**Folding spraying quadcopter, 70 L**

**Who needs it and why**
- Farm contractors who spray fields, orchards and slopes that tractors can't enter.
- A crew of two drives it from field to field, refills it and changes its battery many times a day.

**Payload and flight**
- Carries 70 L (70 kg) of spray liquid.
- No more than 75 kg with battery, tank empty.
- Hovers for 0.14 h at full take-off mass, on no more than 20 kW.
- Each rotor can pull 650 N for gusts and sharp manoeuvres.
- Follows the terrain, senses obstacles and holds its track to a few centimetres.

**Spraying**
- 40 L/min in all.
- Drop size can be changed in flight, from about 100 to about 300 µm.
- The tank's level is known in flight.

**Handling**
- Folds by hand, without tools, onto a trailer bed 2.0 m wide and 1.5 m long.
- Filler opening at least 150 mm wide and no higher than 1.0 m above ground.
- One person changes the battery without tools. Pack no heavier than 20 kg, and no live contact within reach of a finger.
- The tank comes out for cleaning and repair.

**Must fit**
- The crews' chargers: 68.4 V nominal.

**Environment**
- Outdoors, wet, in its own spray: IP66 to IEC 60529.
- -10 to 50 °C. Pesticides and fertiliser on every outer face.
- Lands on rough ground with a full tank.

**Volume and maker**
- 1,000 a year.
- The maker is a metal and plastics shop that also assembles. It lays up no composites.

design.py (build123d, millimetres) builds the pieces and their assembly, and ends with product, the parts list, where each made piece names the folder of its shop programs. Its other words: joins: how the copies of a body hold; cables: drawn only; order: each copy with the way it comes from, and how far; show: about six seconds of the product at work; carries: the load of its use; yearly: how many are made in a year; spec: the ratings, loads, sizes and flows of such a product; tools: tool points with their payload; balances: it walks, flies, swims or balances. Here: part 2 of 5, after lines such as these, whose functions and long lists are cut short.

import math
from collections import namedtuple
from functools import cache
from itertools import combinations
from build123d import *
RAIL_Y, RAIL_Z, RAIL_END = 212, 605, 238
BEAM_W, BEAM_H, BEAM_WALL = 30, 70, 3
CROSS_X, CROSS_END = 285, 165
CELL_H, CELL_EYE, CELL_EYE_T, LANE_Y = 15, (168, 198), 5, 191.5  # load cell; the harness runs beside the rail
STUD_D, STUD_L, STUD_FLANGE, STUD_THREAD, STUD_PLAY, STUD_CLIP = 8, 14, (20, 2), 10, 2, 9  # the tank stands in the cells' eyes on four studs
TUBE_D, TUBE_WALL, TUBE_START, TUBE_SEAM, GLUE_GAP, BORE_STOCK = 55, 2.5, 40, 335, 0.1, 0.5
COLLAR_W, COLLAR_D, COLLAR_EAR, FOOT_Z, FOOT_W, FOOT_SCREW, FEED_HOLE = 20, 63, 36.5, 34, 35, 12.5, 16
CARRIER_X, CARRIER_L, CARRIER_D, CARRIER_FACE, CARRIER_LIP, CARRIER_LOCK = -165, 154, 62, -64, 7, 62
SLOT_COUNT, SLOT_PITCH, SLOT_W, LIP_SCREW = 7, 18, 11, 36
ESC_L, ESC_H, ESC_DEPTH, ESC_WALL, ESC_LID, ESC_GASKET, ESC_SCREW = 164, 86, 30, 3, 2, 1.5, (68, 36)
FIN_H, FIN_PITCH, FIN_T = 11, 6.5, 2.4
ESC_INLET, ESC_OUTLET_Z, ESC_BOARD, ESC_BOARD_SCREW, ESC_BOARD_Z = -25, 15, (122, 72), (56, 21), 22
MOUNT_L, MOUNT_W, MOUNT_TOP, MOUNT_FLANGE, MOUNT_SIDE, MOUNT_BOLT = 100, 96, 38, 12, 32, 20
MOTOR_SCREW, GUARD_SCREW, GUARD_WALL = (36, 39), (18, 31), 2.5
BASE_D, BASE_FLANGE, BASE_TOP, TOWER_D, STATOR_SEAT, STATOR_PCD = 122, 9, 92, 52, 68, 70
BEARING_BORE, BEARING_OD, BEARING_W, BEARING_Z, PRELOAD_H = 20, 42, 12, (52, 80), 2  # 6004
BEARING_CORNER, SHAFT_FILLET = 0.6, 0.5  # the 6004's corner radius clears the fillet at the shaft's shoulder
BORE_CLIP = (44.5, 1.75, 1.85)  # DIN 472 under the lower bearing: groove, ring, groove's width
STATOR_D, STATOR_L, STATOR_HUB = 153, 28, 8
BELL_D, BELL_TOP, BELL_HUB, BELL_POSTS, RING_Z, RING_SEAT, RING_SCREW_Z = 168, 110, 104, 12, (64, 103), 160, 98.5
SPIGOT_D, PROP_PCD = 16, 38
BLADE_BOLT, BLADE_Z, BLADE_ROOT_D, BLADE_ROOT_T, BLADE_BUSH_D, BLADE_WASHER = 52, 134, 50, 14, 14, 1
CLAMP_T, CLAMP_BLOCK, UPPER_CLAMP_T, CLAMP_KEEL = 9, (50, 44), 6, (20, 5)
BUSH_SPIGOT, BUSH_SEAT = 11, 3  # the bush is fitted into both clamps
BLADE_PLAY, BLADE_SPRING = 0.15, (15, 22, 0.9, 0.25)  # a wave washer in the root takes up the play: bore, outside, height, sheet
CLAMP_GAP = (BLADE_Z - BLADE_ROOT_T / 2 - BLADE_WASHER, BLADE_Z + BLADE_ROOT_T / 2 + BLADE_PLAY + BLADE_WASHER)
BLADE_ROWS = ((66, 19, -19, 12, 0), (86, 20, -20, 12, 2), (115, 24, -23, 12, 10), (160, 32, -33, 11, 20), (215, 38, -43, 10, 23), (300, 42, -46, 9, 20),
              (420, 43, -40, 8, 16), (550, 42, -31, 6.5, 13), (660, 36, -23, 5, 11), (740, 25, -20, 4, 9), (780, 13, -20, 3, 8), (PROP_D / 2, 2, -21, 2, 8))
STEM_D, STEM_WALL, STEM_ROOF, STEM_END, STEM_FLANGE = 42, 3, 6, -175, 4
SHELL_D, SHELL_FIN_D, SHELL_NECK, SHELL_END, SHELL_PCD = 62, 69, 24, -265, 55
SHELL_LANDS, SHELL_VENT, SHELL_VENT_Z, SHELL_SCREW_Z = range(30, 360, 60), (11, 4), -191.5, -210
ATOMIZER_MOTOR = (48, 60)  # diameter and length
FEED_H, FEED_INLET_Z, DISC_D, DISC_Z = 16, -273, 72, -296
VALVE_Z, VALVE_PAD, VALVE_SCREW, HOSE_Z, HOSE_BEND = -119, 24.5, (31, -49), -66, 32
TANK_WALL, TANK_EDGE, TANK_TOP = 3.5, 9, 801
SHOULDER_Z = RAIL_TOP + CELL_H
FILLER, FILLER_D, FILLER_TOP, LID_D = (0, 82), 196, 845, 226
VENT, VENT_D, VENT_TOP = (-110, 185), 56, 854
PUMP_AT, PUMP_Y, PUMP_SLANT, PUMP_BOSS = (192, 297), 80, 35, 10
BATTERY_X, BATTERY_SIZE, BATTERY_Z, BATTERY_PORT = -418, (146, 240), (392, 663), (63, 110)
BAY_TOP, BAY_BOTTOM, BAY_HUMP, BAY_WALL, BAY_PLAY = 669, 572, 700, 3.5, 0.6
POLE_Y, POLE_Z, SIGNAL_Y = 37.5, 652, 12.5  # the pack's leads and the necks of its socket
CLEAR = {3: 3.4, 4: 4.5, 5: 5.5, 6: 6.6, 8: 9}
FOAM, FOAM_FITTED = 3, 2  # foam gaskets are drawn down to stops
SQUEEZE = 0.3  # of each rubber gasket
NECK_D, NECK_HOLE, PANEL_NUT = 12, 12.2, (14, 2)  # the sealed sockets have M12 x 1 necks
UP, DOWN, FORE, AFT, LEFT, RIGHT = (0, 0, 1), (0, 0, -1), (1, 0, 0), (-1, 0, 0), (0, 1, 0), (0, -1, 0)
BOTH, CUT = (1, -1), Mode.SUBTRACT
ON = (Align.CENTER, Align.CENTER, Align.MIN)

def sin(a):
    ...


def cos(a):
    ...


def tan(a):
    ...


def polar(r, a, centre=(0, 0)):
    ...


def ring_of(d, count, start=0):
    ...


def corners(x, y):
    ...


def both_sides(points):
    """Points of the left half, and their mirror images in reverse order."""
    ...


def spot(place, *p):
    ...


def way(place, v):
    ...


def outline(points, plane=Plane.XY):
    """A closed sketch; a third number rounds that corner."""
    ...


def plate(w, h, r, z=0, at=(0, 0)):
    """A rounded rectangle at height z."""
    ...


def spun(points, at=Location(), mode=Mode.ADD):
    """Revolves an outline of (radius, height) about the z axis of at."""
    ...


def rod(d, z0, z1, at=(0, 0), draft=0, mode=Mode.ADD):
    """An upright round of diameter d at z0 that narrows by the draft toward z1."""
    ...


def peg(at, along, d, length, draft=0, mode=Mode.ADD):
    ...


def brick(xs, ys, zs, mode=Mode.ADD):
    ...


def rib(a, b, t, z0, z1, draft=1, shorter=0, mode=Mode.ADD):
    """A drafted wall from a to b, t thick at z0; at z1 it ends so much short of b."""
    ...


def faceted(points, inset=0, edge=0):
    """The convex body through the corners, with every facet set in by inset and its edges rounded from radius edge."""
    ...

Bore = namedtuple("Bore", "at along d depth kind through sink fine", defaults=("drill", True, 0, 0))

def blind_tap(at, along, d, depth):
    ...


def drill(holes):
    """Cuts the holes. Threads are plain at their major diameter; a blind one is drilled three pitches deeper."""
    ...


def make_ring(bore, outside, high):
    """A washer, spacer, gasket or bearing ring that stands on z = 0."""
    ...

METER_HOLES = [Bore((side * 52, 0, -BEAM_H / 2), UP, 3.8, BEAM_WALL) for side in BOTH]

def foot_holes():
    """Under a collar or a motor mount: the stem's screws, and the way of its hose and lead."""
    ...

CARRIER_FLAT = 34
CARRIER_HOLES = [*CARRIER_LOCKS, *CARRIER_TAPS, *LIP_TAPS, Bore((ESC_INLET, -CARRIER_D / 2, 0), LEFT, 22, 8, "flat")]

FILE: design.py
SLOT_Y, SLOT_FLOOR = (CARRIER_FACE + 10, -13), 29.5


def tube_bore(length):
    """A sleeve is bored for its glue gap, with a lead-in at each end."""
    r = TUBE_D / 2 + GLUE_GAP
    return [(r + 1, -length / 2), (r, 1 - length / 2), (r, length / 2 - 1), (r + 1, length / 2)]


def bore_for_tube(length):
    spun([(0, -length / 2), *tube_bore(length), (0, length / 2)], Rot(0, 90, 0), CUT)


def carrier_section():
    top, lip = ESC_H / 2, CARRIER_FACE + CARRIER_LIP
    wing = [(6, 25), (6, CARRIER_FLAT, 1), (-6, CARRIER_FLAT), (lip, top), (CARRIER_FACE, top, 1), (CARRIER_FACE, 31, 1), (lip, 31, 1), (lip, top - 3.2, 1), (-6, CARRIER_FLAT - 3.2), (-6, 25)]
    with BuildSketch(Plane.YZ.offset(-CARRIER_L / 2)) as section:
        Circle(CARRIER_D / 2)
        for s in BOTH:
            add(outline([(p[0], s * p[1], *p[2:]) for p in wing]))
        Circle(TUBE_D / 2 - BORE_STOCK, mode=CUT)
    return section.sketch


def carrier_slots():
    return [plate(SLOT_W, SLOT_Y[1] - SLOT_Y[0], 3.5, SLOT_FLOOR, ((k - (SLOT_COUNT - 1) / 2) * SLOT_PITCH, sum(SLOT_Y) / 2)) for k in range(SLOT_COUNT)]


def make_controller_carrier():
    """A sleeve on the tube whose slotted wings hold the controller in the downwash."""
    with BuildPart() as carrier:
        extrude(carrier_section(), CARRIER_L)
        bore_for_tube(CARRIER_L)
        extrude([slot.face() for slot in carrier_slots()], 20, dir=UP, mode=CUT)
        extrude([slot.face().mirror(Plane.XY) for slot in carrier_slots()], 20, dir=DOWN, mode=CUT)
        drill(CARRIER_HOLES)
    return carrier.part


ESC_DRAFT = 2
ESC_SEAT = 24  # the screws' heads lie so far above the rim
ESC_BOARD_TAPS = [blind_tap((x, y, ESC_BOARD_Z), UP, 3, 4.5) for x, y in corners(*ESC_BOARD_SCREW)]
ESC_OUTLET = Bore((ESC_L / 2 - ESC_OUTLET_Z * tan(ESC_DRAFT), 0, ESC_OUTLET_Z), (-cos(ESC_DRAFT), 0, -sin(ESC_DRAFT)), 20, ESC_WALL, "flat")
PHASE_GROMMET = Location(Plane(ESC_OUTLET.at, x_dir=(sin(ESC_DRAFT), 0, -cos(ESC_DRAFT)), z_dir=-Vector(*ESC_OUTLET.along)))
INLET_WAYS, PHASE_WAYS = [(-2, 4.5, 7), (-2, -4.5, 7), (5, 0, 4)], [(*p, 6) for p in ring_of(8.4, 3)]
ESC_CASE_SCREWS = [Bore((x, y, ESC_SEAT), DOWN, CLEAR[4], ESC_SEAT) for x, y in corners(*ESC_SCREW)]
ESC_CASE_HOLES = [*ESC_CASE_SCREWS, *ESC_BOARD_TAPS, ESC_OUTLET]


def esc_room(inset):
    with BuildPart() as room:
        extrude(plate(ESC_L - 2 * inset, ESC_H - 2 * inset, 9 - inset), ESC_DEPTH - inset, taper=ESC_DRAFT)
    return room.part


def make_controller_case(drilled=True):
    """Open on z = 0; the fins stand across the arm, with a smooth band for the label."""
    with BuildPart() as case:
        add(esc_room(0))
        for fins, reach in (((-8, *range(-3, 9)), ESC_H / 2 - 2), ((-11, -10, -9, 9, 10, 11), ESC_H / 2 - 14)):
            with Locations(*[(k * FIN_PITCH, 0) for k in fins]):
                rib((0, -reach), (0, reach), FIN_T, ESC_DEPTH, ESC_DEPTH + FIN_H, 2)
        band = (-5.5 * FIN_PITCH, 0)
        extrude(plate(22, ESC_H - 4, 4, ESC_DEPTH, band), FIN_H + 1, taper=3)
        add(esc_room(ESC_WALL), mode=CUT)
        extrude(plate(16, ESC_H - 10, 2, ESC_DEPTH - ESC_WALL, band), FIN_H + 1, taper=3, mode=CUT)
        with Locations(*corners(*ESC_SCREW)):
            rod(11, ESC_DEPTH - 1, 0, draft=1)
            rod(8, ESC_SEAT, ESC_DEPTH + FIN_H, draft=-3, mode=CUT)
            for z in (0, ESC_SEAT):
                rod(CLEAR[4] - 0.3, z, ESC_SEAT / 2, draft=2, mode=CUT)
        with Locations(*corners(*ESC_BOARD_SCREW)):
            rod(7, ESC_DEPTH - ESC_WALL, ESC_BOARD_Z, draft=3)
        if drilled:
            drill(ESC_CASE_HOLES)
    return case.part


def esc_sheet(thick, gasket):
    with BuildPart() as sheet:
        with BuildSketch():
            RectangleRounded(ESC_L, ESC_H, 9)
            if gasket:
                RectangleRounded(ESC_L - 8, 2 * ESC_SCREW[1] - 13, 5, mode=CUT)
                RectangleRounded(2 * ESC_SCREW[0] - 13, ESC_H - 8, 5, mode=CUT)
            else:
                with Locations((ESC_INLET, 0)):
                    Circle(12.5, mode=CUT)
            with Locations(*corners(*ESC_SCREW)):
                Circle(CLEAR[4] / 2, mode=CUT)
        extrude(amount=thick)
    return sheet.part


def make_controller_lid():
    return esc_sheet(ESC_LID, False)


def make_controller_gasket():
    return esc_sheet(ESC_GASKET, True)


def make_controller_board():
    """The field-oriented inverter as its maker sells it: switches toward the case's floor, capacitors toward the lid."""
    with BuildPart() as board:
        extrude(plate(*ESC_BOARD, 4, ESC_BOARD_Z), -1.6)
        brick((-22, 46), (-28, 28), (ESC_BOARD_Z, ESC_DEPTH - ESC_WALL))
        for x in (-8, 8, 24):
            for y in (-33, 8):
                peg((x, y, ESC_BOARD_Z - 7.7), LEFT, 12.5, 25)
        brick((ESC_INLET - 8, ESC_INLET + 8), (-12, 12), (ESC_BOARD_Z - 14, ESC_BOARD_Z - 1))
        brick((44, 50), (-12, 12), (ESC_BOARD_Z - 14, ESC_BOARD_Z - 1))
        for h in ESC_BOARD_TAPS:
            rod(CLEAR[3], 0, ESC_DEPTH, h.at[:2], mode=CUT)
    return board.part


# ---------------------------------------------------------------- Motor
MOTOR_SCREWS = [Bore((x, y, MOUNT_TOP - MOUNT_FLANGE), UP, CLEAR[6], MOUNT_FLANGE) for x, y in corners(*MOTOR_SCREW)]
MOUNT_BOLTS = [Bore((s * MOUNT_BOLT, MOUNT_SIDE, 0), RIGHT, CLEAR[6], 2 * MOUNT_SIDE) for s in BOTH]
GUARD_TAPS = [blind_tap((x * GUARD_SCREW[0], s * MOUNT_W / 2, GUARD_SCREW[1]), (0, -s, 0), 4, 9) for s in BOTH for x in BOTH]
MOUNT_HOLES = [*MOTOR_SCREWS, *MOUNT_BOLTS, *GUARD_TAPS, *foot_holes()]


def mount_section():
    under, half = MOUNT_TOP - MOUNT_FLANGE, MOUNT_W / 2
    with BuildSketch(Plane.YZ.offset(-MOUNT_L / 2)) as section:
        Circle(MOUNT_SIDE - 0.5)
        side = [(FOOT_W / 2, -FOOT_Z, 2), (FOOT_W / 2, -8), (MOUNT_SIDE, -8, 1), (MOUNT_SIDE, under, 1.5), (half, under, 1), (half, MOUNT_TOP, 1)]
        add(outline([*side, *[(-p[0], *p[1:]) for p in reversed(side)]]))
        Circle(TUBE_D / 2 - BORE_STOCK, mode=CUT)
        with Locations((-22, 27), (22, 27)):
            Circle(4, mode=CUT)
    return section.sketch


def make_motor_mount():
    with BuildPart() as mount:
        extrude(mount_section(), MOUNT_L)
        bore_for_tube(MOUNT_L)
        drill(MOUNT_HOLES)
    return mount.part


BASE_TAPS = [Bore((x, y, MOUNT_TOP), UP, 6, BASE_FLANGE, "tap") for x, y in corners(*MOTOR_SCREW)]
STATOR_TAPS = [blind_tap((*p, STATOR_SEAT), DOWN, 4, 9) for p in ring_of(STATOR_PCD, 4)]
BASE_SHOULDERS = (BEARING_Z[0] + BEARING_W, BEARING_Z[1] - PRELOAD_H)
BASE_WAIST, BEARING_GRIP = 38, 0.008  # the lower bearing is pressed in and held by a circlip, the upper floats on its spring


def make_motor_base(machined=True):
    """The tower carries both bearings inside and the stator outside. As cast it has stock on every seat."""
    r, deck, stock, (low, high) = BEARING_OD / 2, MOUNT_TOP + BASE_FLANGE, 0.6, BASE_SHOULDERS
    with BuildPart() as base:
        spun([(r - stock, MOUNT_TOP - stock), (BASE_D / 2 + stock, MOUNT_TOP - stock), (BASE_D / 2 + stock - 0.2, MOUNT_TOP + 5), (TOWER_D / 2 + 1.3, MOUNT_TOP + 5, 2), (TOWER_D / 2 + stock, BASE_TOP + stock),
              (r - stock, BASE_TOP + stock), (r - stock - 0.5, high + stock), (BASE_WAIST / 2 - stock, high + stock), (BASE_WAIST / 2 - stock - 0.4, (low + high) / 2),
              (BASE_WAIST / 2 - stock, low - stock), (r - stock - 0.8, low - stock)])
        for h in BASE_TAPS:
            rod(13, MOUNT_TOP + 4, deck, h.at[:2], 3)
            rod(4.4, deck, MOUNT_TOP + 1, h.at[:2], 3, CUT)
        for h in STATOR_TAPS:
            rod(9.2, MOUNT_TOP + 4, STATOR_SEAT + stock, h.at[:2], 1.2)
        with PolarLocations(0, len(STATOR_TAPS)):
            rib((TOWER_D / 2 - 1, 0), (BASE_D / 2 - 3, 0), 4, MOUNT_TOP + 4, STATOR_SEAT - 6, 1.5, 22)
        if machined:
            spun([(0, BASE_TOP + 2), (0, MOUNT_TOP - 2), (70, MOUNT_TOP - 2), (70, deck), (BASE_D / 2, deck), (BASE_D / 2, MOUNT_TOP), (r + 0.5, MOUNT_TOP), (r - BEARING_GRIP, MOUNT_TOP + 0.5), (r - BEARING_GRIP, low), (BASE_WAIST / 2, low), (BASE_WAIST / 2, high), (r, high),
                  (r, BASE_TOP - 0.5), (r + 0.5, BASE_TOP), (TOWER_D / 2 - 0.52, BASE_TOP), (TOWER_D / 2 - 0.02, BASE_TOP - 0.5), (TOWER_D / 2 - 0.02, STATOR_SEAT), (45, STATOR_SEAT), (45, BASE_TOP + 2)], mode=CUT)
            rod(BORE_CLIP[0], BEARING_Z[0], BEARING_Z[0] - BORE_CLIP[2], mode=CUT)
            drill(BASE_TAPS + STATOR_TAPS)
    return base.part


def make_stator():
    """36 wound teeth on a spoked hub."""
    z0, z1 = STATOR_SEAT - 2, STATOR_SEAT - 2 + STATOR_L
    with BuildPart() as stator:
        rod(STATOR_D, z0, z1)
        with PolarLocations(STATOR_D / 2 - 10, 36), Locations((0, 0, z0 - 4)):
            Box(15, 8.5, STATOR_L + 8, align=ON)
        rod(108, z0 - 4, z1 + 4, mode=CUT)
        rod(110, STATOR_SEAT, STATOR_SEAT + STATOR_HUB)
        rod(TOWER_D, z0, z1, mode=CUT)
        for p in ring_of(90, 8, 22.5):
            rod(15, z0, z1, p, mode=CUT)
        for h in STATOR_TAPS:
            rod(CLEAR[4], z0, z1, h.at[:2], mode=CUT)
    return stator.part


RING_SCREWS = [Bore((*polar(BELL_D / 2, a), RING_SCREW_Z), (-cos(a), -sin(a), 0), CLEAR[3], 4, sink=6.9) for a in range(15, 360, 360 // BELL_POSTS)]
POST_FOOT, POST_IN, HUB_FACE = 95, 150, 59


def make_magnet_ring():
    with BuildPart() as ring:
        spun([(RING_SEAT / 2, RING_Z[1]), (BELL_D / 2, RING_Z[1]), (BELL_D / 2, RING_Z[0]), (RING_SEAT / 2, RING_Z[0]), (RING_SEAT / 2, STATOR_SEAT - 2),
              (STATOR_D / 2 + 0.6, STATOR_SEAT - 2), (STATOR_D / 2 + 0.6, STATOR_SEAT - 2 + STATOR_L), (RING_SEAT / 2, STATOR_SEAT - 2 + STATOR_L)])
        drill(RING_SCREWS)
    return ring.part


PROP_SCREWS = ring_of(PROP_PCD, 4, 45)
BELL_TAPS = [Bore((*polar(RING_SEAT / 2, a), RING_SCREW_Z), (-cos(a), -sin(a), 0), 3, 5, "tap") for a in range(15, 360, 360 // BELL_POSTS)]
BELL_HOLES = [*[Bore((*p, BELL_TOP), DOWN, CLEAR[6], BELL_TOP - BELL_HUB) for p in PROP_SCREWS], *BELL_TAPS]


def make_motor_bell(machined=True):
    """Its ribs fan air out through the slots between the posts that carry the magnet ring."""
    r, stock, under = BELL_D / 2, 0.5, BELL_TOP - 3
    with BuildPart() as bell:
        spun([(SPIGOT_D / 2 - stock - 0.1, BELL_TOP + stock), (r + stock, BELL_TOP + stock), (r + stock - 0.1, under), (32, under), (30, BELL_HUB - stock), (SPIGOT_D / 2 - stock + 0.3, BELL_HUB - stock)])
        with PolarLocations(0, BELL_POSTS, 15):
            rib((29, 0), (r - 6, 0), 3, under, BELL_HUB - 2, 3)
            rib((r - 6, 0), (r - 0.6, 0), 8.6, under, RING_Z[1] - stock, 3)
            rib((POST_IN / 2 + 0.2, 0), (RING_SEAT / 2 + 1, 0), 9, under, POST_FOOT, 2)
        if machined:
            seat = RING_SEAT / 2 - 0.02
            spun([(0, POST_FOOT), (SPIGOT_D / 2, POST_FOOT), (SPIGOT_D / 2, BELL_TOP), (r, BELL_TOP), (r, RING_Z[1]), (r + 2, RING_Z[1]), (r + 2, BELL_TOP + 2), (0, BELL_TOP + 2)], mode=CUT)
            spun([(seat, POST_FOOT - 1), (r + 1, POST_FOOT - 1), (r + 1, RING_Z[1]), (seat, RING_Z[1])], mode=CUT)
            rod(HUB_FACE, POST_FOOT, BELL_HUB, mode=CUT)
            drill(BELL_HOLES)
    return bell.part


SHAFT_FLANGE, SHAFT_FLANGE_D, SHAFT_END, SHAFT_TOP = 95, 50, BEARING_Z[0] + 0.5, BELL_TOP + 5
SHAFT_HOLES = [Bore((*p, BELL_HUB), DOWN, 6, BELL_HUB - SHAFT_FLANGE, "tap") for p in PROP_SCREWS]
SHAFT_TAP = blind_tap((0, 0, SHAFT_END), UP, 8, 21)
SHAFT_PROFILE = [(BEARING_BORE / 2 - 0.8, SHAFT_END), (BEARING_BORE / 2, SHAFT_END + 1), (BEARING_BORE / 2, BASE_TOP, SHAFT_FILLET), (12.5, BASE_TOP), (12.5, SHAFT_FLANGE), (SHAFT_FLANGE_D / 2, SHAFT_FLANGE),
                 (SHAFT_FLANGE_D / 2, BELL_HUB), (SPIGOT_D / 2 - 0.02, BELL_HUB), (SPIGOT_D / 2 - 0.02, SHAFT_TOP - 0.8), (SPIGOT_D / 2 - 0.8, SHAFT_TOP)]


def make_motor_shaft():
    """Quenched and tempered; journal, shoulder and spigot are ground."""
    with BuildPart() as shaft:
        spun([(0, SHAFT_END), *SHAFT_PROFILE, (0, SHAFT_TOP)])
        drill([*SHAFT_HOLES, SHAFT_TAP])
    return shaft.part


def make_bearing_inner_ring():
    with BuildPart() as ring:
        spun([(BEARING_BORE / 2, 0, BEARING_CORNER), (13.5, 0), (13.5, BEARING_W), (BEARING_BORE / 2, BEARING_W, BEARING_CORNER)])
    return ring.part


SPACER_SIZE = (BEARING_BORE + 0.2, 25, BEARING_Z[1] - BEARING_Z[0] - BEARING_W)


def make_bearing_spacer():
    return make_ring(*SPACER_SIZE)


GUARD_RINGS = ((66, 86, 12, 0), (34, 98, 8, 0), (12, 96, 8, 22.5), (-46, 70, 8, 0), (-56, 48, 8, 0))  # height, radius, corners, start
GUARD_TOP, GUARD_KEEL = RING_Z[0] - 2, (32, -58)  # keel: half length, height
GUARD_PANEL, GUARD_PANEL_DEPTH = [(78, 66), (88.5, 36), (110, 36), (110, 66)], 0.8  # sunk in the outer end
GUARD_MOUTH = [(-120, -36), (-62, -36, 6), (-45, -16, 6), (-45, 16, 6), (-64, 50, 6), (-120, 50)]  # for the arm and the phase leads


@cache
def guard_body(inset=0):
    points = [(*p, z) for z, r, count, start in GUARD_RINGS for p in ring_of(2 * r, count, start)]
    return faceted([*points, *[(s * GUARD_KEEL[0], 0, GUARD_KEEL[1]) for s in BOTH], (92, 0, 12), (-92, 0, 12), *[(*p, 90) for p in ring_of(120, 4)]], inset)


GUARD_HOLES = [Bore((s * GUARD_SCREW[0], MOUNT_W / 2, GUARD_SCREW[1]), LEFT, CLEAR[4], GUARD_WALL) for s in BOTH]


def guard_openings():
    """The top, the mouth and the outer atomizer's way."""
    with BuildPart() as openings:
        extrude(outline([(0, GUARD_TOP - 5), (120, GUARD_TOP + 1.5), (120, 140), (0, 140)], Plane.YZ), 160, both=True)
        extrude(outline(GUARD_MOUTH, Plane.XZ), 110, dir=LEFT, taper=3)
        rod(STEM_D + 2, -40, -100)
    return openings.part


@cache
def make_guard_left():
    """It parts in the arm's upright plane."""
    with BuildPart() as guard:
        add(guard_body())
        add(guard_body(GUARD_WALL), mode=CUT)
        with BuildPart():
            for h in GUARD_HOLES:
                peg(h.at, LEFT, 12, 60, -1)
            add(guard_body(1), mode=Mode.INTERSECT)
        for h in GUARD_HOLES:
            peg(Vector(*h.at) + Vector(0, GUARD_WALL, 0), LEFT, 7.8, 60, -1, CUT)
        with BuildPart(mode=CUT):
            extrude(outline(GUARD_PANEL, Plane.XZ), 60, dir=LEFT, taper=-1)
            add(guard_body(GUARD_PANEL_DEPTH), mode=CUT)
        drill(GUARD_HOLES)
        add(guard_openings(), mode=CUT)
        split(bisect_by=Plane.XZ, keep=Keep.BOTTOM)
    return guard.part


def make_guard_right():
    with BuildPart() as guard:
        add(make_guard_left().mirror(Plane.XZ))
    return guard.part


# ---------------------------------------------------------------- Propeller: its blades lie along y
CLAMP_UNDER = CLAMP_GAP[0] - CLAMP_T
CLAMP_WELL = BELL_TOP + 20
CLAMP_SCREWS = [Bore((*p, CLAMP_WELL), DOWN, CLEAR[6], CLAMP_WELL - BELL_TOP) for p in PROP_SCREWS]
CLAMP_WELLS = [Bore((*p, CLAMP_GAP[1]), DOWN, 11, CLAMP_GAP[1] - CLAMP_WELL, "flat", False) for p in PROP_SCREWS]
KEEL_Z = CLAMP_UNDER - CLAMP_KEEL[1]
BUSH_SEATS = [Bore((0, s * BLADE_BOLT, CLAMP_GAP[0]), DOWN, BUSH_SPIGOT, BUSH_SEAT, "flat", False) for s in BOTH]
BLADE_TAPS = [Bore((0, s * BLADE_BOLT, CLAMP_GAP[0] - BUSH_SEAT), DOWN, 8, CLAMP_GAP[0] - BUSH_SEAT - KEEL_Z, "tap") for s in BOTH]
UPPER_CLAMP_HOLES = [Bore((0, s * BLADE_BOLT, 0), UP, BUSH_SPIGOT, UPPER_CLAMP_T, "ream", sink=BUSH_SPIGOT + 0.6) for s in BOTH]
CLAMP_PILOT = Bore((0, 0, BELL_TOP), UP, SPIGOT_D, CLAMP_GAP[1] - BELL_TOP, "ream")


def clamp_outline(z, waist):
    with BuildSketch(Plane.XY.offset(z)) as plan:
        Rectangle(waist, 2 * BLADE_BOLT)
        with Locations((0, BLADE_BOLT), (0, -BLADE_BOLT)):
            Circle(BLADE_ROOT_D / 2 - (2 if waist < BLADE_ROOT_D else 0))
        if waist < BLADE_ROOT_D:
            fillet([v for v in plan.vertices() if abs(abs(v.X) - waist / 2) < 1e-3], 8)
    return plan.sketch


def keel_outline():
    (x, y), half = [v / 2 for v in CLAMP_BLOCK], CLAMP_KEEL[0] / 2
    quarter = [(x, y, 4), (half, y, 9), (half, BLADE_BOLT + half, half - 0.5)]
    return outline(both_sides([*quarter, *[(-p[0], *p[1:]) for p in reversed(quarter)]]), Plane.XY.offset(KEEL_Z))


def make_lower_clamp():
    """The block in its middle sits on the bell and stops the blades when they fold; the keel gives the blades' bolts their length of thread."""
    with BuildPart() as clamp:
        extrude(clamp_outline(CLAMP_UNDER, CLAMP_BLOCK[0]), CLAMP_T)
        extrude(plate(*CLAMP_BLOCK, 4, BELL_TOP), CLAMP_GAP[1] - BELL_TOP)
        extrude(keel_outline(), CLAMP_KEEL[1], dir=UP)
        drill([*CLAMP_WELLS, *CLAMP_SCREWS, *BUSH_SEATS, *BLADE_TAPS, CLAMP_PILOT])
    return clamp.part


def make_upper_clamp(drilled=True):
    """It ties the two bushes together, so that each is in double shear."""
    with BuildPart() as clamp:
        extrude(clamp_outline(0, 26), UPPER_CLAMP_T)
        drill(UPPER_CLAMP_HOLES * drilled)
    return clamp.part


SPRING_RECESS = BLADE_ROOT_T / 2 + BLADE_PLAY - BLADE_SPRING[2]
BUSH_BORE, BUSH_R, BUSH_END_R, BUSH_L = 8.2, BLADE_BUSH_D / 2 - 0.03, BUSH_SPIGOT / 2 - 0.02, CLAMP_GAP[1] - CLAMP_GAP[0]
BUSH_ENDS = (0.3 - BUSH_SEAT, BUSH_L + UPPER_CLAMP_T - 0.3)
BUSH_PROFILE = [(BUSH_END_R - 0.3, BUSH_ENDS[0]), (BUSH_END_R, BUSH_ENDS[0] + 0.3), (BUSH_END_R, 0), (BUSH_R, 0),
                (BUSH_R, BUSH_L), (BUSH_END_R, BUSH_L), (BUSH_END_R, BUSH_ENDS[1] - 0.3), (BUSH_END_R - 0.3, BUSH_ENDS[1])]


def make_blade_bush():
    """Its two spigots carry the blade's 5.5 kN; the bolt only clamps."""
    with BuildPart() as bush:
        spun([(BUSH_BORE / 2, BUSH_ENDS[0]), *BUSH_PROFILE, (BUSH_BORE / 2, BUSH_ENDS[1])])
    return bush.part


def make_blade_washer():
    return make_ring(BLADE_BUSH_D + 0.2, 44, BLADE_WASHER)


@cache
def make_blade(turn):
    """Hot-pressed carbon, bought in matched pairs. It points along +y from its bolt; turn is 1 for an anticlockwise rotor."""
    def section(radius, lead, trail, thick, pitch):
        plain = max(0, 1 - (radius - BLADE_ROWS[0][0]) / 90)  # the root is an oval that blends into the aerofoil
        points = []
        for a in range(0, 360, 20):
            s = (1 - cos(a)) / 2
            high = thick / 2 * sin(a) * (1 + (1 - plain) * 0.55 * cos(a)) + (1 - plain) * 0.14 * (lead - trail) * s * (1 - s)
            chord = lead + (trail - lead) * s
            points.append((-turn * (chord * cos(pitch) - high * sin(pitch)), radius - BLADE_BOLT, chord * sin(pitch) + high * cos(pitch)))
        return Wire([Edge.make_spline(points, periodic=True, parameters=list(range(len(points) + 1)))])

    with BuildPart() as blade:
        add(Solid.make_loft([section(*row) for row in BLADE_ROWS]))
        Cylinder(BLADE_ROOT_D / 2, BLADE_ROOT_T)
        Cylinder(BLADE_BUSH_D / 2, BLADE_ROOT_T, mode=CUT)
        rod(BLADE_SPRING[1] + 1, SPRING_RECESS, BLADE_ROOT_T, mode=CUT)
    return blade.part


# ---------------------------------------------------------------- Atomizer: its valve looks along +x
SHELL_TOP = STEM_END - STEM_FLANGE
SHELL_PORTS = ring_of(SHELL_PCD, 3, 60)
STEM_TOP_HOLES = [Bore((0, s * FOOT_SCREW, -FOOT_Z - STEM_ROOF), UP, CLEAR[4], STEM_ROOF) for s in BOTH]
STEM_DRAFT, VALVE_SOCKET = 0.6, (11.6, 6)
VALVE_PLACE = Pos(VALVE_PAD, 0, VALVE_Z) * Rot(0, -STEM_DRAFT, 0)
VALVE_SCREWS = [Bore(spot(VALVE_PLACE, 0, 0, z), way(VALVE_PLACE, AFT), 2.3, 7.5) for z in VALVE_SCREW]
HOSE_WINDOW = Bore((STEM_D / 2, 0, HOSE_Z + 2), AFT, 18, 7, "flat")
STEM_HOLES = [*VALVE_SCREWS, Bore(spot(VALVE_PLACE, 0, 0, 0), way(VALVE_PLACE, AFT), VALVE_SOCKET[0] + 0.4, 10, "flat"), HOSE_WINDOW]


def stem_room(inset=0, roof=0):
    with BuildPart() as room:
        rod(STEM_D + 1.5 - 2 * inset, SHELL_TOP, -FOOT_Z - roof, draft=STEM_DRAFT)
    return room.part


def make_atomizer_stem(drilled=True):
    with BuildPart() as stem:
        add(stem_room())
        rod(SHELL_D + 4, SHELL_TOP, STEM_END, draft=2)
        with PolarLocations(0, 6, 30):
            rib((STEM_D / 2 - 2, 0), (SHELL_D / 2 + 1, 0), 2.4, STEM_END, STEM_END + 20, 0.7, 9)
        rib((STEM_D / 2 - 4, 0), (VALVE_PAD + (VALVE_Z - STEM_END) * tan(STEM_DRAFT), 0), 8, STEM_END, VALVE_Z + 38, STEM_DRAFT)
        add(stem_room(STEM_WALL, STEM_ROOF), mode=CUT)
        rod(FEED_HOLE, -FOOT_Z, -FOOT_Z - STEM_ROOF, mode=CUT)
        drill(STEM_TOP_HOLES)
        for p in SHELL_PORTS:
            rod(CLEAR[3], SHELL_TOP, STEM_END, p, mode=CUT)
        if drilled:
            drill(STEM_HOLES)
    return stem.part


SHELL_TAPS = [blind_tap((*p, z), along, 3, 8) for z, along in ((SHELL_TOP, DOWN), (SHELL_END, UP)) for p in SHELL_PORTS]


SHELL_BORE, SHELL_SEAT, SHELL_LEAD_IN = ATOMIZER_MOTOR[0] + 0.06, SHELL_D / 2 - 0.6, 0.5


def radial(r, z, *hole):
    """A hole from radius r toward the axis, on each land."""
    return [Bore((*polar(r, a), z), (-cos(a), -sin(a), 0), *hole) for a in SHELL_LANDS]


SHELL_SPOTS = radial(SHELL_FIN_D / 2, SHELL_SCREW_Z, 6.5, SHELL_FIN_D / 2 - SHELL_SEAT, "flat", False)
SHELL_SIDE_SCREWS = radial(SHELL_SEAT, SHELL_SCREW_Z, CLEAR[3], SHELL_SEAT - SHELL_BORE / 2 + 0.5)
MOTOR_SIDE_TAPS = radial(ATOMIZER_MOTOR[0] / 2, SHELL_SCREW_Z, 3, 7, "tap", False)


def shell_section():
    """Fins outside; inside, three screw ports and six lands for the motor."""
    fins = [polar(d / 2, a + off) for a in range(0, 360, 15) for d, off in ((SHELL_D - 0.6, -3), (SHELL_FIN_D, -1.6), (SHELL_FIN_D, 1.6), (SHELL_D - 0.6, 3))]
    with BuildSketch(Plane.XY.offset(SHELL_END)) as section:
        add(outline(fins))
        Circle(SHELL_D / 2 - 2.5, mode=CUT)
        with Locations(*SHELL_PORTS):
            Circle(3)
        with PolarLocations(SHELL_BORE / 2 + 2, len(SHELL_LANDS), SHELL_LANDS[0]):
            Rectangle(6.4, 9)
        Circle(SHELL_BORE / 2 - BORE_STOCK, mode=CUT)
        fillet([v for v in section.vertices() if abs(math.hypot(v.X, v.Y) - SHELL_D / 2 + 2.5) < 1e-3], 0.8)
    return section.sketch


def shell_vent(angle):
    with BuildSketch(Plane((*polar(SHELL_FIN_D / 2, angle), SHELL_VENT_Z), x_dir=UP, z_dir=(cos(angle), sin(angle), 0))) as vent:
        RectangleRounded(*SHELL_VENT, 1.6)
    return vent.sketch


SHELL_BORE_PROFILE = [(SHELL_BORE / 2 + SHELL_LEAD_IN - 0.1, SHELL_TOP), (SHELL_BORE / 2, SHELL_TOP - SHELL_LEAD_IN), (SHELL_BORE / 2, SHELL_END)]


def make_atomizer_shell():
    """The motor sits on the bored lands in thermal paste: its 40 W of loss warm the fins 20 K in the downwash."""
    with BuildPart() as shell:
        extrude(shell_section(), SHELL_TOP - SHELL_END)
        spun([(SHELL_D / 2 + 0.5, SHELL_TOP), (40, SHELL_TOP), (40, SHELL_TOP - SHELL_NECK), (SHELL_D / 2 + 0.5, SHELL_TOP - SHELL_NECK)], mode=CUT)
        spun([(0, SHELL_TOP), *SHELL_BORE_PROFILE, (0, SHELL_END)], mode=CUT)
        for angle in SHELL_LANDS:
            extrude(shell_vent(angle), -12, mode=CUT)
        drill([*SHELL_TAPS, *SHELL_SPOTS, *SHELL_SIDE_SCREWS])
    return shell.part


FEED_FLOOR, FEED_R, FEED_PORT = 3, 13, 34
FEED_SHELL_SCREWS = [Bore((*p, SHELL_END - FEED_FLOOR), UP, CLEAR[3], FEED_FLOOR) for p in SHELL_PORTS]

FEED_BORE, ELBOW_THREAD, ELBOW_TOP = 6, 10, (FEED_PORT + 12, 0, FEED_INLET_Z + 24)  # 10 L/min
FEED_TAP = blind_tap((FEED_PORT, 0, FEED_INLET_Z), AFT, 10, ELBOW_THREAD + 1.5)._replace(fine=1)


def feed_duct():
    with BuildPart() as duct:
        peg((FEED_R, 0, FEED_INLET_Z), FORE, FEED_BORE + 0.2, 20, -0.6)
        peg((FEED_PORT - 14, 0, FEED_INLET_Z), FORE, 8.4, 60, -0.6)
    return duct.part


def make_feed_cap(drilled=True):
    """Liquid runs in along the duct and drops beside the shaft's isolating tube into the disc's well. Three grooves drain the shell."""
    under, low = SHELL_END - FEED_FLOOR, SHELL_END - FEED_H
    with BuildPart() as cap:
        spun([(4, SHELL_END), (FEED_PORT, SHELL_END), (FEED_PORT - 0.2, low), (FEED_PORT - 2.6, low), (FEED_PORT - 2.8, under), (6.3, under), (6, low), (4.2, low)])
        rib((5.5, 0), (FEED_PORT - 14, 0), 13, under, low)
        rib((FEED_PORT - 17, 0), (FEED_PORT - 2, 0), 16, under, low)
        rod(FEED_BORE + 1.2, low, FEED_INLET_Z + 3.6, (FEED_R, 0), 1, CUT)
        add(feed_duct(), mode=CUT)
        add(feed_drains(), mode=CUT)
        drill(FEED_SHELL_SCREWS + [FEED_TAP] * drilled)
    return cap.part


def feed_drains():
    with BuildPart() as drains:
        with PolarLocations(0, len(SHELL_PORTS)):
            rib((SHELL_BORE / 2 - 1, 0), (FEED_PORT + 2, 0), 4, SHELL_END, SHELL_END - 1, 10)
    return drains.part


def make_inlet_elbow():
    with BuildPart() as elbow:
        peg((FEED_PORT, 0, FEED_INLET_Z), AFT, FEED_TAP.d, ELBOW_THREAD)
        peg((FEED_PORT, 0, FEED_INLET_Z), FORE, 14, 19)
        rod(11.6, FEED_INLET_Z, ELBOW_TOP[2], ELBOW_TOP[:2])
        peg((FEED_PORT - ELBOW_THREAD, 0, FEED_INLET_Z), FORE, FEED_BORE + 0.2, ELBOW_THREAD + 15.5, mode=CUT)
        rod(FEED_BORE + 0.5, FEED_INLET_Z - 3.5, ELBOW_TOP[2], ELBOW_TOP[:2], mode=CUT)
    return elbow.part


DISC_HUB, DISC_SHAFT = 12, 6


def make_atomizer_motor():
    with BuildPart() as motor:
        rod(ATOMIZER_MOTOR[0], SHELL_END, SHELL_END + ATOMIZER_MOTOR[1])
        rod(DISC_SHAFT + 0.05, SHELL_END, SHELL_END + 40, mode=CUT)
        drill(MOTOR_SIDE_TAPS)
    return motor.part


def make_atomizer_shaft():
    with BuildPart() as shaft:
        rod(DISC_SHAFT, DISC_Z, SHELL_END + 40)
        brick((2, 4), (-4, 4), (DISC_Z, DISC_Z + DISC_HUB), CUT)  # the flat that drives the disc
        rod(4, DISC_Z, DISC_Z - 8)
    return shaft.part


def make_atomizer_disc():
    """A dish with 24 vanes that fling the liquid through the teeth of its rim: 10 L/min up to 9600 rpm, 2.8 L/min at 18000."""
    r = DISC_D / 2
    with BuildPart() as disc:
        spun([(0, DISC_Z), (18, DISC_Z), (r, DISC_Z + 3), (r, DISC_Z + 5.5), (18, DISC_Z + 2.5), (5.7, DISC_Z + 2.5), (5.5, DISC_Z + DISC_HUB), (0, DISC_Z + DISC_HUB)])
        with PolarLocations(0, 24):
            rib((19, 0), (r - 6, 0), 1.4, DISC_Z + 2.4, DISC_Z + 9)
            rib(polar(r - 3, 7.5), polar(r - 0.4, 7.5), 4, DISC_Z + 4, DISC_Z + 12)
        with BuildSketch(Plane.XY.offset(DISC_Z)):
            Circle(DISC_SHAFT / 2 + 0.03)
            with Locations((4.03, 0)):
                Rectangle(4, 8, mode=CUT)
        extrude(amount=DISC_HUB, taper=-0.6, mode=CUT)
    return disc.part


VALVE_PORT, VALVE_BARREL, VALVE_UNION = 45, -14, 31


def make_valve():
    """A solenoid valve on the stem's pad. Its two unions stand in the open, the inlet on top; its lead plugs into the socket in its back."""
    with BuildPart() as valve:
        brick((0, 3), (-7, 7), (VALVE_SCREW[1] - 5, VALVE_SCREW[0] + 6))
        extrude(outline([(3, -38), (33, -38, 5), (33, 25, 6), (3, 25)], Plane.XZ), 15, both=True)
        peg((30, 0, VALVE_BARREL), FORE, 14, VALVE_PORT - 30)
        spun([(0, -VALVE_UNION), (9, -VALVE_UNION, 2), (9, -13), (6.5, -13), (6.5, 13), (9, 13), (9, VALVE_UNION, 2), (0, VALVE_UNION)], Pos(VALVE_PORT, 0, VALVE_BARREL))
        peg((0, 0, 0), AFT, *VALVE_SOCKET)
        for z in (-6, -31):  # the heads of its cover's screws
            peg((24, -16, z), LEFT, 4.5, 32)
        for z in VALVE_SCREW:
            peg((0, 0, z), FORE, 3.2, 3, mode=CUT)
    return valve.part


# ---------------------------------------------------------------- Tank
def level(z, *points):
    return [(*p, z) for p in both_sides(list(points))]


PORT_D = 25
PUMP_WAY = (cos(PUMP_SLANT), 0, -sin(PUMP_SLANT))
SUMP_FACET = [(PUMP_AT[0] + s * sin(PUMP_SLANT), PUMP_AT[1] + s * cos(PUMP_SLANT)) for s in (-36, 46)]
# Each raised band, rib and pad meets the wall at about 45 degrees: the powder would run thin in a sharper crease.
FRONT_BAND = [(56, 212, SHOULDER_Z), (234, 212, SHOULDER_Z), (285, 124, SHOULDER_Z), (285, 70, SHOULDER_Z), (62, 212, 712), (106, 212, 767), (234, 212, 767), (285, 124, 767), (285, 70, 767),
              (134, 160, 810), (205, 160, 810), (215, 70, 810), (134, 70, 810), (28, 188, SHOULDER_Z), (34, 188, 716), (72, 188, 760), (104, 140, 786), (104, 42, 786), (196, 42, 786), (261, 42, 752), (261, 42, SHOULDER_Z)]
NECK_PAD = [(-136, 210, TANK_TOP), (-80, 212, TANK_TOP), (20, 198, TANK_TOP), (68, 176, TANK_TOP), (92, 140, TANK_TOP), (-136, 130, TANK_TOP), (-136, 210, 770), (-80, 212, 770),
            (-215, 190, 745), (50, 192, 745), (112, 176, 760), (124, 130, 775), (-200, 130, 760), (-100, 190, 715)]
TANK_BODIES = [
    level(SHOULDER_Z, (-266, 201), (226, 201), (276, 116)) + level(759, (-266, 201), (226, 201), (276, 116)) + level(TANK_TOP, (-240, 151), (196, 151)),  # the top
    level(SHOULDER_Z, (-276, 212), (-72, 212), (-44, 188)) + level(750, (-276, 212), (-84, 188)) + level(767, (-266, 212), (-118, 212)) + level(810, (-244, 162), (-128, 162)) + level(786, (-98, 142)),  # the band behind
    FRONT_BAND, [(x, -y, z) for x, y, z in FRONT_BAND], NECK_PAD,
    level(680, (-273, 122), (-205, 193), (205, 193), (273, 122)) + level(661, (-273, 122), (-205, 193), (205, 193), (273, 122)) + level(633, (-245, 110), (-193, 165), (193, 165), (245, 110)),  # under the shoulder
    level(690, (-262, 118), (-200, 182), (200, 182), (262, 118)) + level(600, (-262, 118), (-200, 182), (200, 182), (262, 118)) + level(520, (-168, 104), (-108, 166), (200, 166), (252, 114))
    + level(462, (-78, 84), (-14, 138), (180, 136), (222, 100)),  # the waist
    level(580, (158, 181), (184, 181)) + level(520, (158, 180), (184, 180)) + level(358, (156, 174), (180, 174)) + level(615, (126, 156), (208, 156)) + level(335, (126, 146), (200, 146)),  # the rib down each side
    level(560, (-116, 96), (-46, 156), (120, 156)) + level(452, (-76, 84), (-10, 142), (120, 142)) + level(410, (0, 84), (40, 124), (120, 124)),
    level(570, (-45, 154), (60, 174), (198, 174), (260, 120)) + level(345, (8, 104), (36, 150), (90, 166), (190, 166), (224, 120)) + level(296, (46, 124))
    + level(SUMP_FACET[1][1], (SUMP_FACET[1][0], 122)) + level(SUMP_FACET[0][1], (SUMP_FACET[0][0], 118)),  # the sump
]
PUMP_PORTS = [Bore((PUMP_AT[0], s * PUMP_Y, PUMP_AT[1]), (-PUMP_WAY[0], 0, -PUMP_WAY[2]), PORT_D, TANK_WALL) for s in BOTH]
VENT_PITCH, VENT_SKIRT, FILLER_HOLE = 3, 18, FILLER_D - 14
FILLER_LEAD, FILLER_STARTS, FILLER_DEPTH, FILLER_PLAY, FLANK_ANGLE, FILLER_RELIEF = 12, 3, 2.2, 0.4, 30, 7  # the lid's trapezoidal thread
STUD_INSERT = 12
STUD_SEATS = [Bore((*p, SHOULDER_Z), UP, 7, STUD_INSERT + 0.5, through=False) for p in corners(*CELL_EYE)]
VENT_PORT = Bore((*VENT, TANK_TOP), DOWN, PORT_D, TANK_WALL)


@cache
def tank_body(inset=0):
    with BuildPart() as body:
        add([faceted(points, inset, TANK_EDGE) for points in TANK_BODIES])
        for h in STUD_SEATS:  # a pin in the mould leaves a closed socket for each insert
            spun([(0, -1), (3.4 + inset, -1), (3.1 + inset, h.depth + 3 + inset, 1.5 + inset), (0, h.depth + 3 + inset)], Pos(*h.at), CUT)
    return body.part


def make_tank():
    """70 L, and 72 to the brim. The necks and the pumps' bosses are spin-welded into its holes."""
    with BuildPart() as tank:
        add(tank_body())
        add(tank_body(TANK_WALL), mode=CUT)
        rod(FILLER_HOLE, TANK_TOP - 10, TANK_TOP, FILLER, mode=CUT)
        drill([*PUMP_PORTS, VENT_PORT, *STUD_SEATS])
    return tank.part


STUD_RELIEF = (2.3, 2)
STUD_HOLE = Bore((STUD_D / 2, 0, -STUD_CLIP), AFT, 2.5, STUD_D)
STUD_PROFILE = [(STUD_D / 2 - 1.5, -STUD_L), (STUD_D / 2, 2.5 - STUD_L), (STUD_D / 2, -STUD_FLANGE[1]), (STUD_FLANGE[0] / 2, -STUD_FLANGE[1]),
                (STUD_FLANGE[0] / 2, 0), (3, 0), (3, STUD_THREAD - 0.7), (2.3, STUD_THREAD)]


def make_tank_stud():
    """Its flange carries the tank on a load cell, its peg keeps the tank 6 mm off the frame, and a clip through the peg holds it down."""
    with BuildPart() as stud:
        spun([(0, -STUD_L), *STUD_PROFILE, (0, STUD_THREAD)])
        spun([(STUD_RELIEF[0], 0), (4, 0), (4, STUD_RELIEF[1]), STUD_RELIEF], mode=CUT)
        drill([STUD_HOLE])
    return stud.part


LID_SEAL, LID_SKIRT, LID_WALL, CAP_LAND, CAP_TAPER = 2, 21, 3, 1.5, 0.25
RING_BORE, RING_THREAD, RING_H = FILLER_D / 2 - 11, 16, FILLER_TOP - TANK_TOP
RING_ROOT, LID_ROOT = FILLER_D / 2 - FILLER_DEPTH, FILLER_D / 2 + FILLER_PLAY
LID_MINOR = LID_ROOT - FILLER_DEPTH
RING_WAIST, RING_NECK = RING_ROOT - 0.2, -RING_THREAD - FILLER_RELIEF
RING_CREST = [(RING_WAIST, 0), (FILLER_D / 2, RING_WAIST - FILLER_D / 2)]
RING_FOOT = [(FILLER_D / 2, 9 - RING_H), (FILLER_D / 2 + 7, 2 - RING_H), (FILLER_D / 2 + 7, -RING_H), (FILLER_HOLE / 2 - 0.1, -RING_H), (FILLER_HOLE / 2 - 0.1, -RING_H - TANK_WALL)]
Groove = namedtuple("Groove", "root crest tip z")  # radii, width at the root, and where one start crosses the x axis
RING_GROOVE = Groove(RING_ROOT, FILLER_D / 2, 1.6, 0)
LID_GROOVE = Groove(LID_ROOT, LID_MINOR, 1.4, FILLER_LEAD / FILLER_STARTS / 2 - LID_SEAL + SQUEEZE)  # 0.2 of play on each flank


def threaded_band(points, groove):
    """A revolved band with the groove of each start cut into it, turn by turn."""
    out = groove.crest + math.copysign(0.2, groove.crest - groove.root)
    half = groove.tip / 2 + abs(out - groove.root) * tan(FLANK_ANGLE / 2)
    section = outline([(groove.root, -groove.tip / 2), (out, -half), (out, half), (groove.root, groove.tip / 2)], Plane.XZ).face()
    turn = Solid.sweep(section, Wire([Edge.make_helix(FILLER_LEAD, FILLER_LEAD, groove.root)]), is_frenet=True)
    with BuildPart() as band:
        spun(points)
        for k in range(-3 * FILLER_STARTS, 1):
            add(turn.moved(Pos(0, 0, groove.z + k * FILLER_LEAD / FILLER_STARTS)), mode=CUT)
    return band.part


def make_filler_ring():
    with BuildPart() as ring:
        spun([(RING_BORE, 0), (RING_WAIST, 0), (RING_WAIST, RING_NECK), (FILLER_D / 2, RING_NECK), *RING_FOOT, (RING_BORE, -RING_H - TANK_WALL)])
        add(threaded_band([(RING_BORE, 0), *RING_CREST, (FILLER_D / 2, -RING_THREAD), (RING_BORE, -RING_THREAD)], RING_GROOVE))
    return ring.part


VENT_H, VENT_BORE, VENT_FOOT = VENT_TOP - TANK_TOP, 18, 32
VENT_PROFILE = [(VENT_BORE / 2, 0), (VENT_D / 2 - 1, 0), (VENT_D / 2, -1), (VENT_D / 2, -VENT_SKIRT - 2), (VENT_FOOT / 2, -VENT_SKIRT - 14), (VENT_FOOT / 2, -VENT_H),
                (PORT_D / 2 - 0.1, -VENT_H), (PORT_D / 2 - 0.1, -VENT_H - TANK_WALL), (VENT_BORE / 2, -VENT_H - TANK_WALL)]


def make_vent_neck():
    with BuildPart() as neck:
        spun(VENT_PROFILE)
    return neck.part


def cap_bore(minor, root, skirt, threaded):
    """It is moulded at the thread's minor radius; a land of that stays and grips the gasket, which is captive behind the thread."""
    return [(minor, 0), (minor, -CAP_LAND), (root, -CAP_LAND), (root, -skirt)] if threaded else [(minor, 0), (minor + CAP_TAPER, -skirt)]


def make_filler_lid(threaded=True):
    """A ribbed rim, six grip lobes and a ring in the middle. Its three-start thread lets go in a turn and a half."""
    r, rim, start = LID_ROOT + 0.2, LID_D / 2 - 3, CAP_LAND + FILLER_RELIEF
    with BuildPart() as lid:
        spun([(0, 0), *cap_bore(LID_MINOR, r, LID_SKIRT, threaded), (rim, -LID_SKIRT), (rim - 0.4, -4, 5), (rim - 6, LID_WALL, 4), (31.5, LID_WALL), (31, 23), (28.5, 23), (28.2, LID_WALL), (0, LID_WALL)])
        with PolarLocations(0, 18):
            rib((rim - 2.4, 0), (LID_D / 2, 0), 9, -LID_SKIRT, -3, 1, 1.5)
            rib((r + 1, 0), (rim + 0.6, 0), 3.4, -4, LID_WALL + 1.5, 1, 4)
            rib((r - 8, 0), (r + 2, 0), 3.2, LID_WALL - 1, LID_WALL + 1.4)
        spun([(r + 2.6, -LID_SKIRT), (r + 2.9, 0), (rim - 7, 0, 1), (rim - 3.2, -5, 3), (rim - 2.8, -LID_SKIRT)], mode=CUT)
        for a in range(10, 360, 60):
            lobe = [(*polar(d, a + s * off), 5) for d, off, s in ((42, 14, -1), (r - 10, 17, -1), (r - 10, 17, 1), (42, 14, 1))]
            extrude(outline(lobe, Plane.XY.offset(LID_WALL)), 13, dir=UP, taper=10)
            hollow = [(*polar(d, a + s * off), 3) for d, off, s in ((45, 11, -1), (r - 13, 14.6, -1), (r - 13, 14.6, 1), (45, 11, 1))]
            extrude(outline(hollow), 13, dir=UP, taper=10, mode=CUT)
        if threaded:
            add(threaded_band([(r + 1, -start), (LID_MINOR + CAP_TAPER * start / LID_SKIRT, -start), (LID_MINOR + CAP_TAPER, -LID_SKIRT), (r + 1, -LID_SKIRT)], LID_GROOVE))
    return lid.part


VENT_HOLE = Bore((0, 0, 17.5), DOWN, 12, 2.5)


def make_vent_cap(threaded=True):
    r = VENT_D / 2
    with BuildPart() as cap:
        spun([(0, 15), (r - 9, 15), (r - 8.5, 0), *cap_bore(r - 0.6 * VENT_PITCH, r, VENT_SKIRT, threaded), (r + 2.8, -VENT_SKIRT), (r + 2.5, 3, 2), (r - 2, 3), (r - 2.3, 6), (r - 5.6, 6), (r - 6, 21), (r - 8.5, 21), (r - 8.7, 17.5), (0, 17.5)])
        drill([VENT_HOLE])
        with PolarLocations(0, 12):
            rib((r + 2, 0), (r + 7, 0), 3, -VENT_SKIRT, 2, 1, 1)
        with PolarLocations(0, 4):
            rib((9, 0), (r - 7, 0), 2, 17, 20.5)
    return cap.part


def make_vent_valve():
    """It lets in the 40 L/min of air that the pumps draw, and keeps the liquid from slopping out."""
    r, wall = VENT_HOLE.d / 2, VENT_HOLE.depth
    with BuildPart() as valve:
        spun([(0, 3), (r + 2.5, 3, 2), (r + 2.5, 0), (r, 0), (r, -wall), (r + 0.7, -wall), (r - 0.5, -wall - 3), (r - 1.5, -wall - 3), (r - 1.5, 2), (0, 2)])
    return valve.part


def make_lid_gasket():
    return make_ring(2 * RING_BORE + 8, 2 * LID_MINOR + 0.6, LID_SEAL)


def make_vent_gasket():
    return make_ring(VENT_D - 18, VENT_D - 3, LID_SEAL)


def make_strainer():
    """A mesh basket that hangs in the filler ring."""
    r = RING_BORE - 0.3
    with BuildPart() as basket:
        spun([(0, -100), (r - 16, -100), (r, -6), (r, 0), (r + 3.5, 0), (r + 3.5, 1.4), (r - 1.4, 1.4), (r - 1.4, -6), (r - 17, -99), (0, -99)])
    return basket.part


PUMP_THREAD, PUMP_PITCH, PUMP_NIPPLE = 20, 1.5, 15
BOSS_PROFILE = [(PUMP_THREAD / 2, -TANK_WALL), (PORT_D / 2 - 0.6, -TANK_WALL), (PORT_D / 2 - 0.1, -TANK_WALL + 0.5), (PORT_D / 2 - 0.1, 0), (20, 0), (20, PUMP_BOSS), (PUMP_THREAD / 2, PUMP_BOSS)]


def make_pump_boss():
    """Spin-welded into the sump, tapped M20 x 1.5."""
    with BuildPart() as boss:
        spun(BOSS_PROFILE)
    return boss.part


PUMP_L, PUMP_D, PUMP_OUTLET = 92, 70, (52, 16)


def make_pump():
    """A magnetically coupled impeller pump. z runs away from the tank, and the outlet looks along +x."""
    with BuildPart() as pump:
        spun([(7.5, -PUMP_NIPPLE), (PUMP_THREAD / 2, -PUMP_NIPPLE), (PUMP_THREAD / 2, 0), (21, 0), (21, 3), (PUMP_D / 2 + 1, 3, 3), (PUMP_D / 2 + 1, 28), (PUMP_D / 2 - 4, 28), (PUMP_D / 2 - 4, PUMP_L - 8), (PUMP_D / 2, PUMP_L - 8),
              (PUMP_D / 2, PUMP_L, 2), (0, PUMP_L), (0, 60), (4.02, 60), (4.02, 23), (28, 23), (28, 8), (7.5, 8)])
        with PolarLocations(PUMP_D / 2 - 2.5, 12), Locations((0, 0, 28)):
            Box(5, 4, PUMP_L - 36, align=ON)
        peg((29, 0, PUMP_OUTLET[1]), FORE, 22, PUMP_OUTLET[0] - 29)
        peg((20, 0, PUMP_OUTLET[1]), FORE, 12, PUMP_OUTLET[0], mode=CUT)
    return pump.part


def make_pump_impeller():
    with BuildPart() as impeller:
        rod(8, 12, 60)
        rod(52, 19, 22)
        with PolarLocations(17, 6), Locations(Pos(0, 0, 10) * Rot(0, 0, 25)):
            Box(17, 2, 9, align=ON)
    return impeller.part


METER_Z = RAIL_Z - BEAM_H / 2


def make_flow_meter():
    """Two electromagnetic channels: the pumps' hoses come from below, and two hoses leave at each end."""
    with BuildPart() as meter:
        extrude(plate(28, 120, 5, METER_Z, (CROSS_X, 0)), -3)
        extrude(plate(30, 88, 6, METER_Z - 3, (CROSS_X, 0)), -34)
        for s in BOTH:
            rod(18, METER_Z - 37, METER_Z - 49, (CROSS_X, s * 20))
            rod(5.2, METER_Z, METER_Z - 3, (CROSS_X, s * METER_HOLES[0].at[0]), mode=CUT)
    return meter.part


# ---------------------------------------------------------------- Battery: about its own upright axis
BATTERY_TAPS = [blind_tap((*p, z), along, 5, 14) for z, along in ((BATTERY_Z[1], DOWN), (BATTERY_Z[0], UP)) for p in corners(*BATTERY_PORT)]
CASE_WALL, CASE_RIB = 3.2, 3
CASE_RIM = [size / 2 - CASE_RIB - CASE_WALL / 2 for size in BATTERY_SIZE]  # the middle of the wall
CASE_PORTS = [Bore((BATTERY_SIZE[0] / 2 - CASE_RIB, y, POLE_Z), AFT, NECK_HOLE, CASE_WALL) for y in (POLE_Y, -POLE_Y, SIGNAL_Y)]


def battery_section():
    """Ribbed sides between four corner columns with the screw ports."""
    (w, d), (px, py) = BATTERY_SIZE, BATTERY_PORT
    with BuildSketch(Plane.XY.offset(BATTERY_Z[0])) as section:
        RectangleRounded(w - 2 * CASE_RIB, d - 2 * CASE_RIB, 8)
        with Locations(*corners(w / 2 - 14, d / 2 - 14)):
            RectangleRounded(28, 28, 9)
        with GridLocations(0, 25, 1, 7):
            RectangleRounded(w, 4, 1)
        with GridLocations(25, 0, 3, 1):
            RectangleRounded(4, d, 1)
        x, y = w / 2 - CASE_RIB - CASE_WALL, d / 2 - CASE_RIB - CASE_WALL
        add(outline([(a * p, b * q, 2) for a, b in ((1, 1), (-1, 1), (-1, -1), (1, -1)) for p, q in ((x, py - 5), (px - 5, py - 5), (px - 5, y))[::a * b]]), mode=CUT)
    return section.sketch


def make_battery_case():
    with BuildPart() as case:
        extrude(battery_section(), BATTERY_Z[1] - BATTERY_Z[0])
        drill(BATTERY_TAPS + CASE_PORTS)
    return case.part


def make_battery_gasket():
    with BuildPart() as gasket:
        with BuildSketch():
            RectangleRounded(*[2 * half + 4.2 for half in CASE_RIM], 8)
            RectangleRounded(*[2 * half - 5.8 for half in CASE_RIM], 3, mode=CUT)
            with Locations(*corners(*BATTERY_PORT)):
                Circle(8.3)
                Circle(4.5, mode=CUT)
        extrude(amount=FOAM)
    return gasket.part


FOOT_H, FOOT_TRAY, FOOT_WALL = 22, 17, 3
FOOT_SCREWS = [Bore((*p, BATTERY_Z[0] - FOOT_WALL), UP, CLEAR[5], FOOT_WALL) for p in corners(*BATTERY_PORT)]


def foot_room(inset):
    with BuildPart() as room:
        extrude(plate(*[size - CASE_RIB - 2 * inset for size in BATTERY_SIZE], 9 - inset, BATTERY_Z[0]), FOOT_TRAY - inset, dir=DOWN, taper=1)
        for p in corners(*[size / 2 - 14 for size in BATTERY_SIZE]):
            extrude(plate(28 - 2 * inset, 28 - 2 * inset, 9 - inset, BATTERY_Z[0], p), FOOT_H - inset, dir=DOWN, taper=1)
    return room.part


def make_battery_foot():
    """A ribbed tray on four corner feet, bedded in sealant under the cells; it passes wherever the case does."""
    z, (w, d), floor = BATTERY_Z[0], BATTERY_SIZE, BATTERY_Z[0] - FOOT_TRAY + FOOT_WALL
    with BuildPart() as foot:
        add(foot_room(0))
        add(foot_room(FOOT_WALL), mode=CUT)
        with GridLocations(0, 36, 1, 6):
            rib((3 - w / 2, 0), (w / 2 - 3, 0), 2, floor - 1, z, 0.6)
        rib((0, 3 - d / 2), (0, d / 2 - 3), 2, floor - 1, z, 0.6)
        with Locations(*corners(*BATTERY_PORT)):
            rod(15.4, z - FOOT_H + FOOT_WALL - 1, z, draft=1)
            rod(10.5, z - FOOT_H, z - FOOT_WALL, draft=1, mode=CUT)
        drill(FOOT_SCREWS)
    return foot.part


STACK_TOP, POST_X, MANAGER_SIZE = BATTERY_Z[0] + 250, -50, (44, 160, 20)


def make_cell_stack():
    with BuildPart() as stack:
        with GridLocations(0, 11.6, 1, 18), Locations((0, 0, BATTERY_Z[0])):
            Box(133, 11, 248, align=ON)
        brick((-62, 62), (-104, 104), (BATTERY_Z[0], STACK_TOP))
        with Locations((POST_X - 6, POLE_Y, STACK_TOP), (POST_X - 6, -POLE_Y, STACK_TOP)):
            Box(12, 20, MANAGER_SIZE[2], align=ON)
        with Locations((POST_X - 6, 0, STACK_TOP)):  # the socket of the cell taps and thermistors
            Box(12, 30, 16, align=ON)
    return stack.part


def make_battery_manager():
    with BuildPart() as manager:
        extrude(plate(*MANAGER_SIZE[:2], 3, STACK_TOP), MANAGER_SIZE[2])
    return manager.part


CAP_TOP, CAP_ENDS, CAP_WALL, CAP_SIZE, CAP_TONGUE = 700, 711, 3, (164, 296), (108, 106)
CAP_RIM, WELL_SIZE, GUTTER_W, GUTTER_END = BATTERY_Z[1] + FOAM_FITTED, (90, 110), 8, -72  # the finger well
WELL_FLOOR = CAP_RIM + CAP_WALL
HANDLE_Y, BUTTON_HOLE = 72, Bore((-42, 73.5, CAP_TOP), DOWN, NECK_HOLE, CAP_WALL)
CAP_SCREWS = [Bore((*p, WELL_FLOOR), DOWN, CLEAR[5], WELL_FLOOR - BATTERY_Z[1]) for p in corners(*BATTERY_PORT)]
HANDLE_SCREWS = [Bore((0, s * HANDLE_Y, CAP_TOP - CAP_WALL), UP, CLEAR[5], CAP_WALL) for s in BOTH]


def cap_room(inset):
    with BuildPart() as room:
        extrude(plate(CAP_SIZE[0] - 2 * inset, CAP_SIZE[1] - 2 * inset, 16 - inset, BAY_TOP, (-4, 0)), CAP_TOP - BAY_TOP - inset, taper=3)
        for s in BOTH:
            extrude(plate(CAP_SIZE[0] - 6 - 2 * inset, 48 - 2 * inset, 14 - inset, CAP_TOP - 6, (-4, s * (CAP_SIZE[1] / 2 - 27))), CAP_ENDS - CAP_TOP + 6 - inset, taper=6)
            rod(13 - 2 * inset, CAP_ENDS - 4, CAP_ENDS + 4 - inset, (-42, s * 106), 10)
        extrude(plate(80 - 2 * inset, CAP_TONGUE[1] - 2 * inset, 8 - inset, BAY_TOP, (CAP_TONGUE[0] - 40, 0)), CAP_TOP - BAY_TOP - inset, taper=2)  # the tongue over the socket
    return room.part
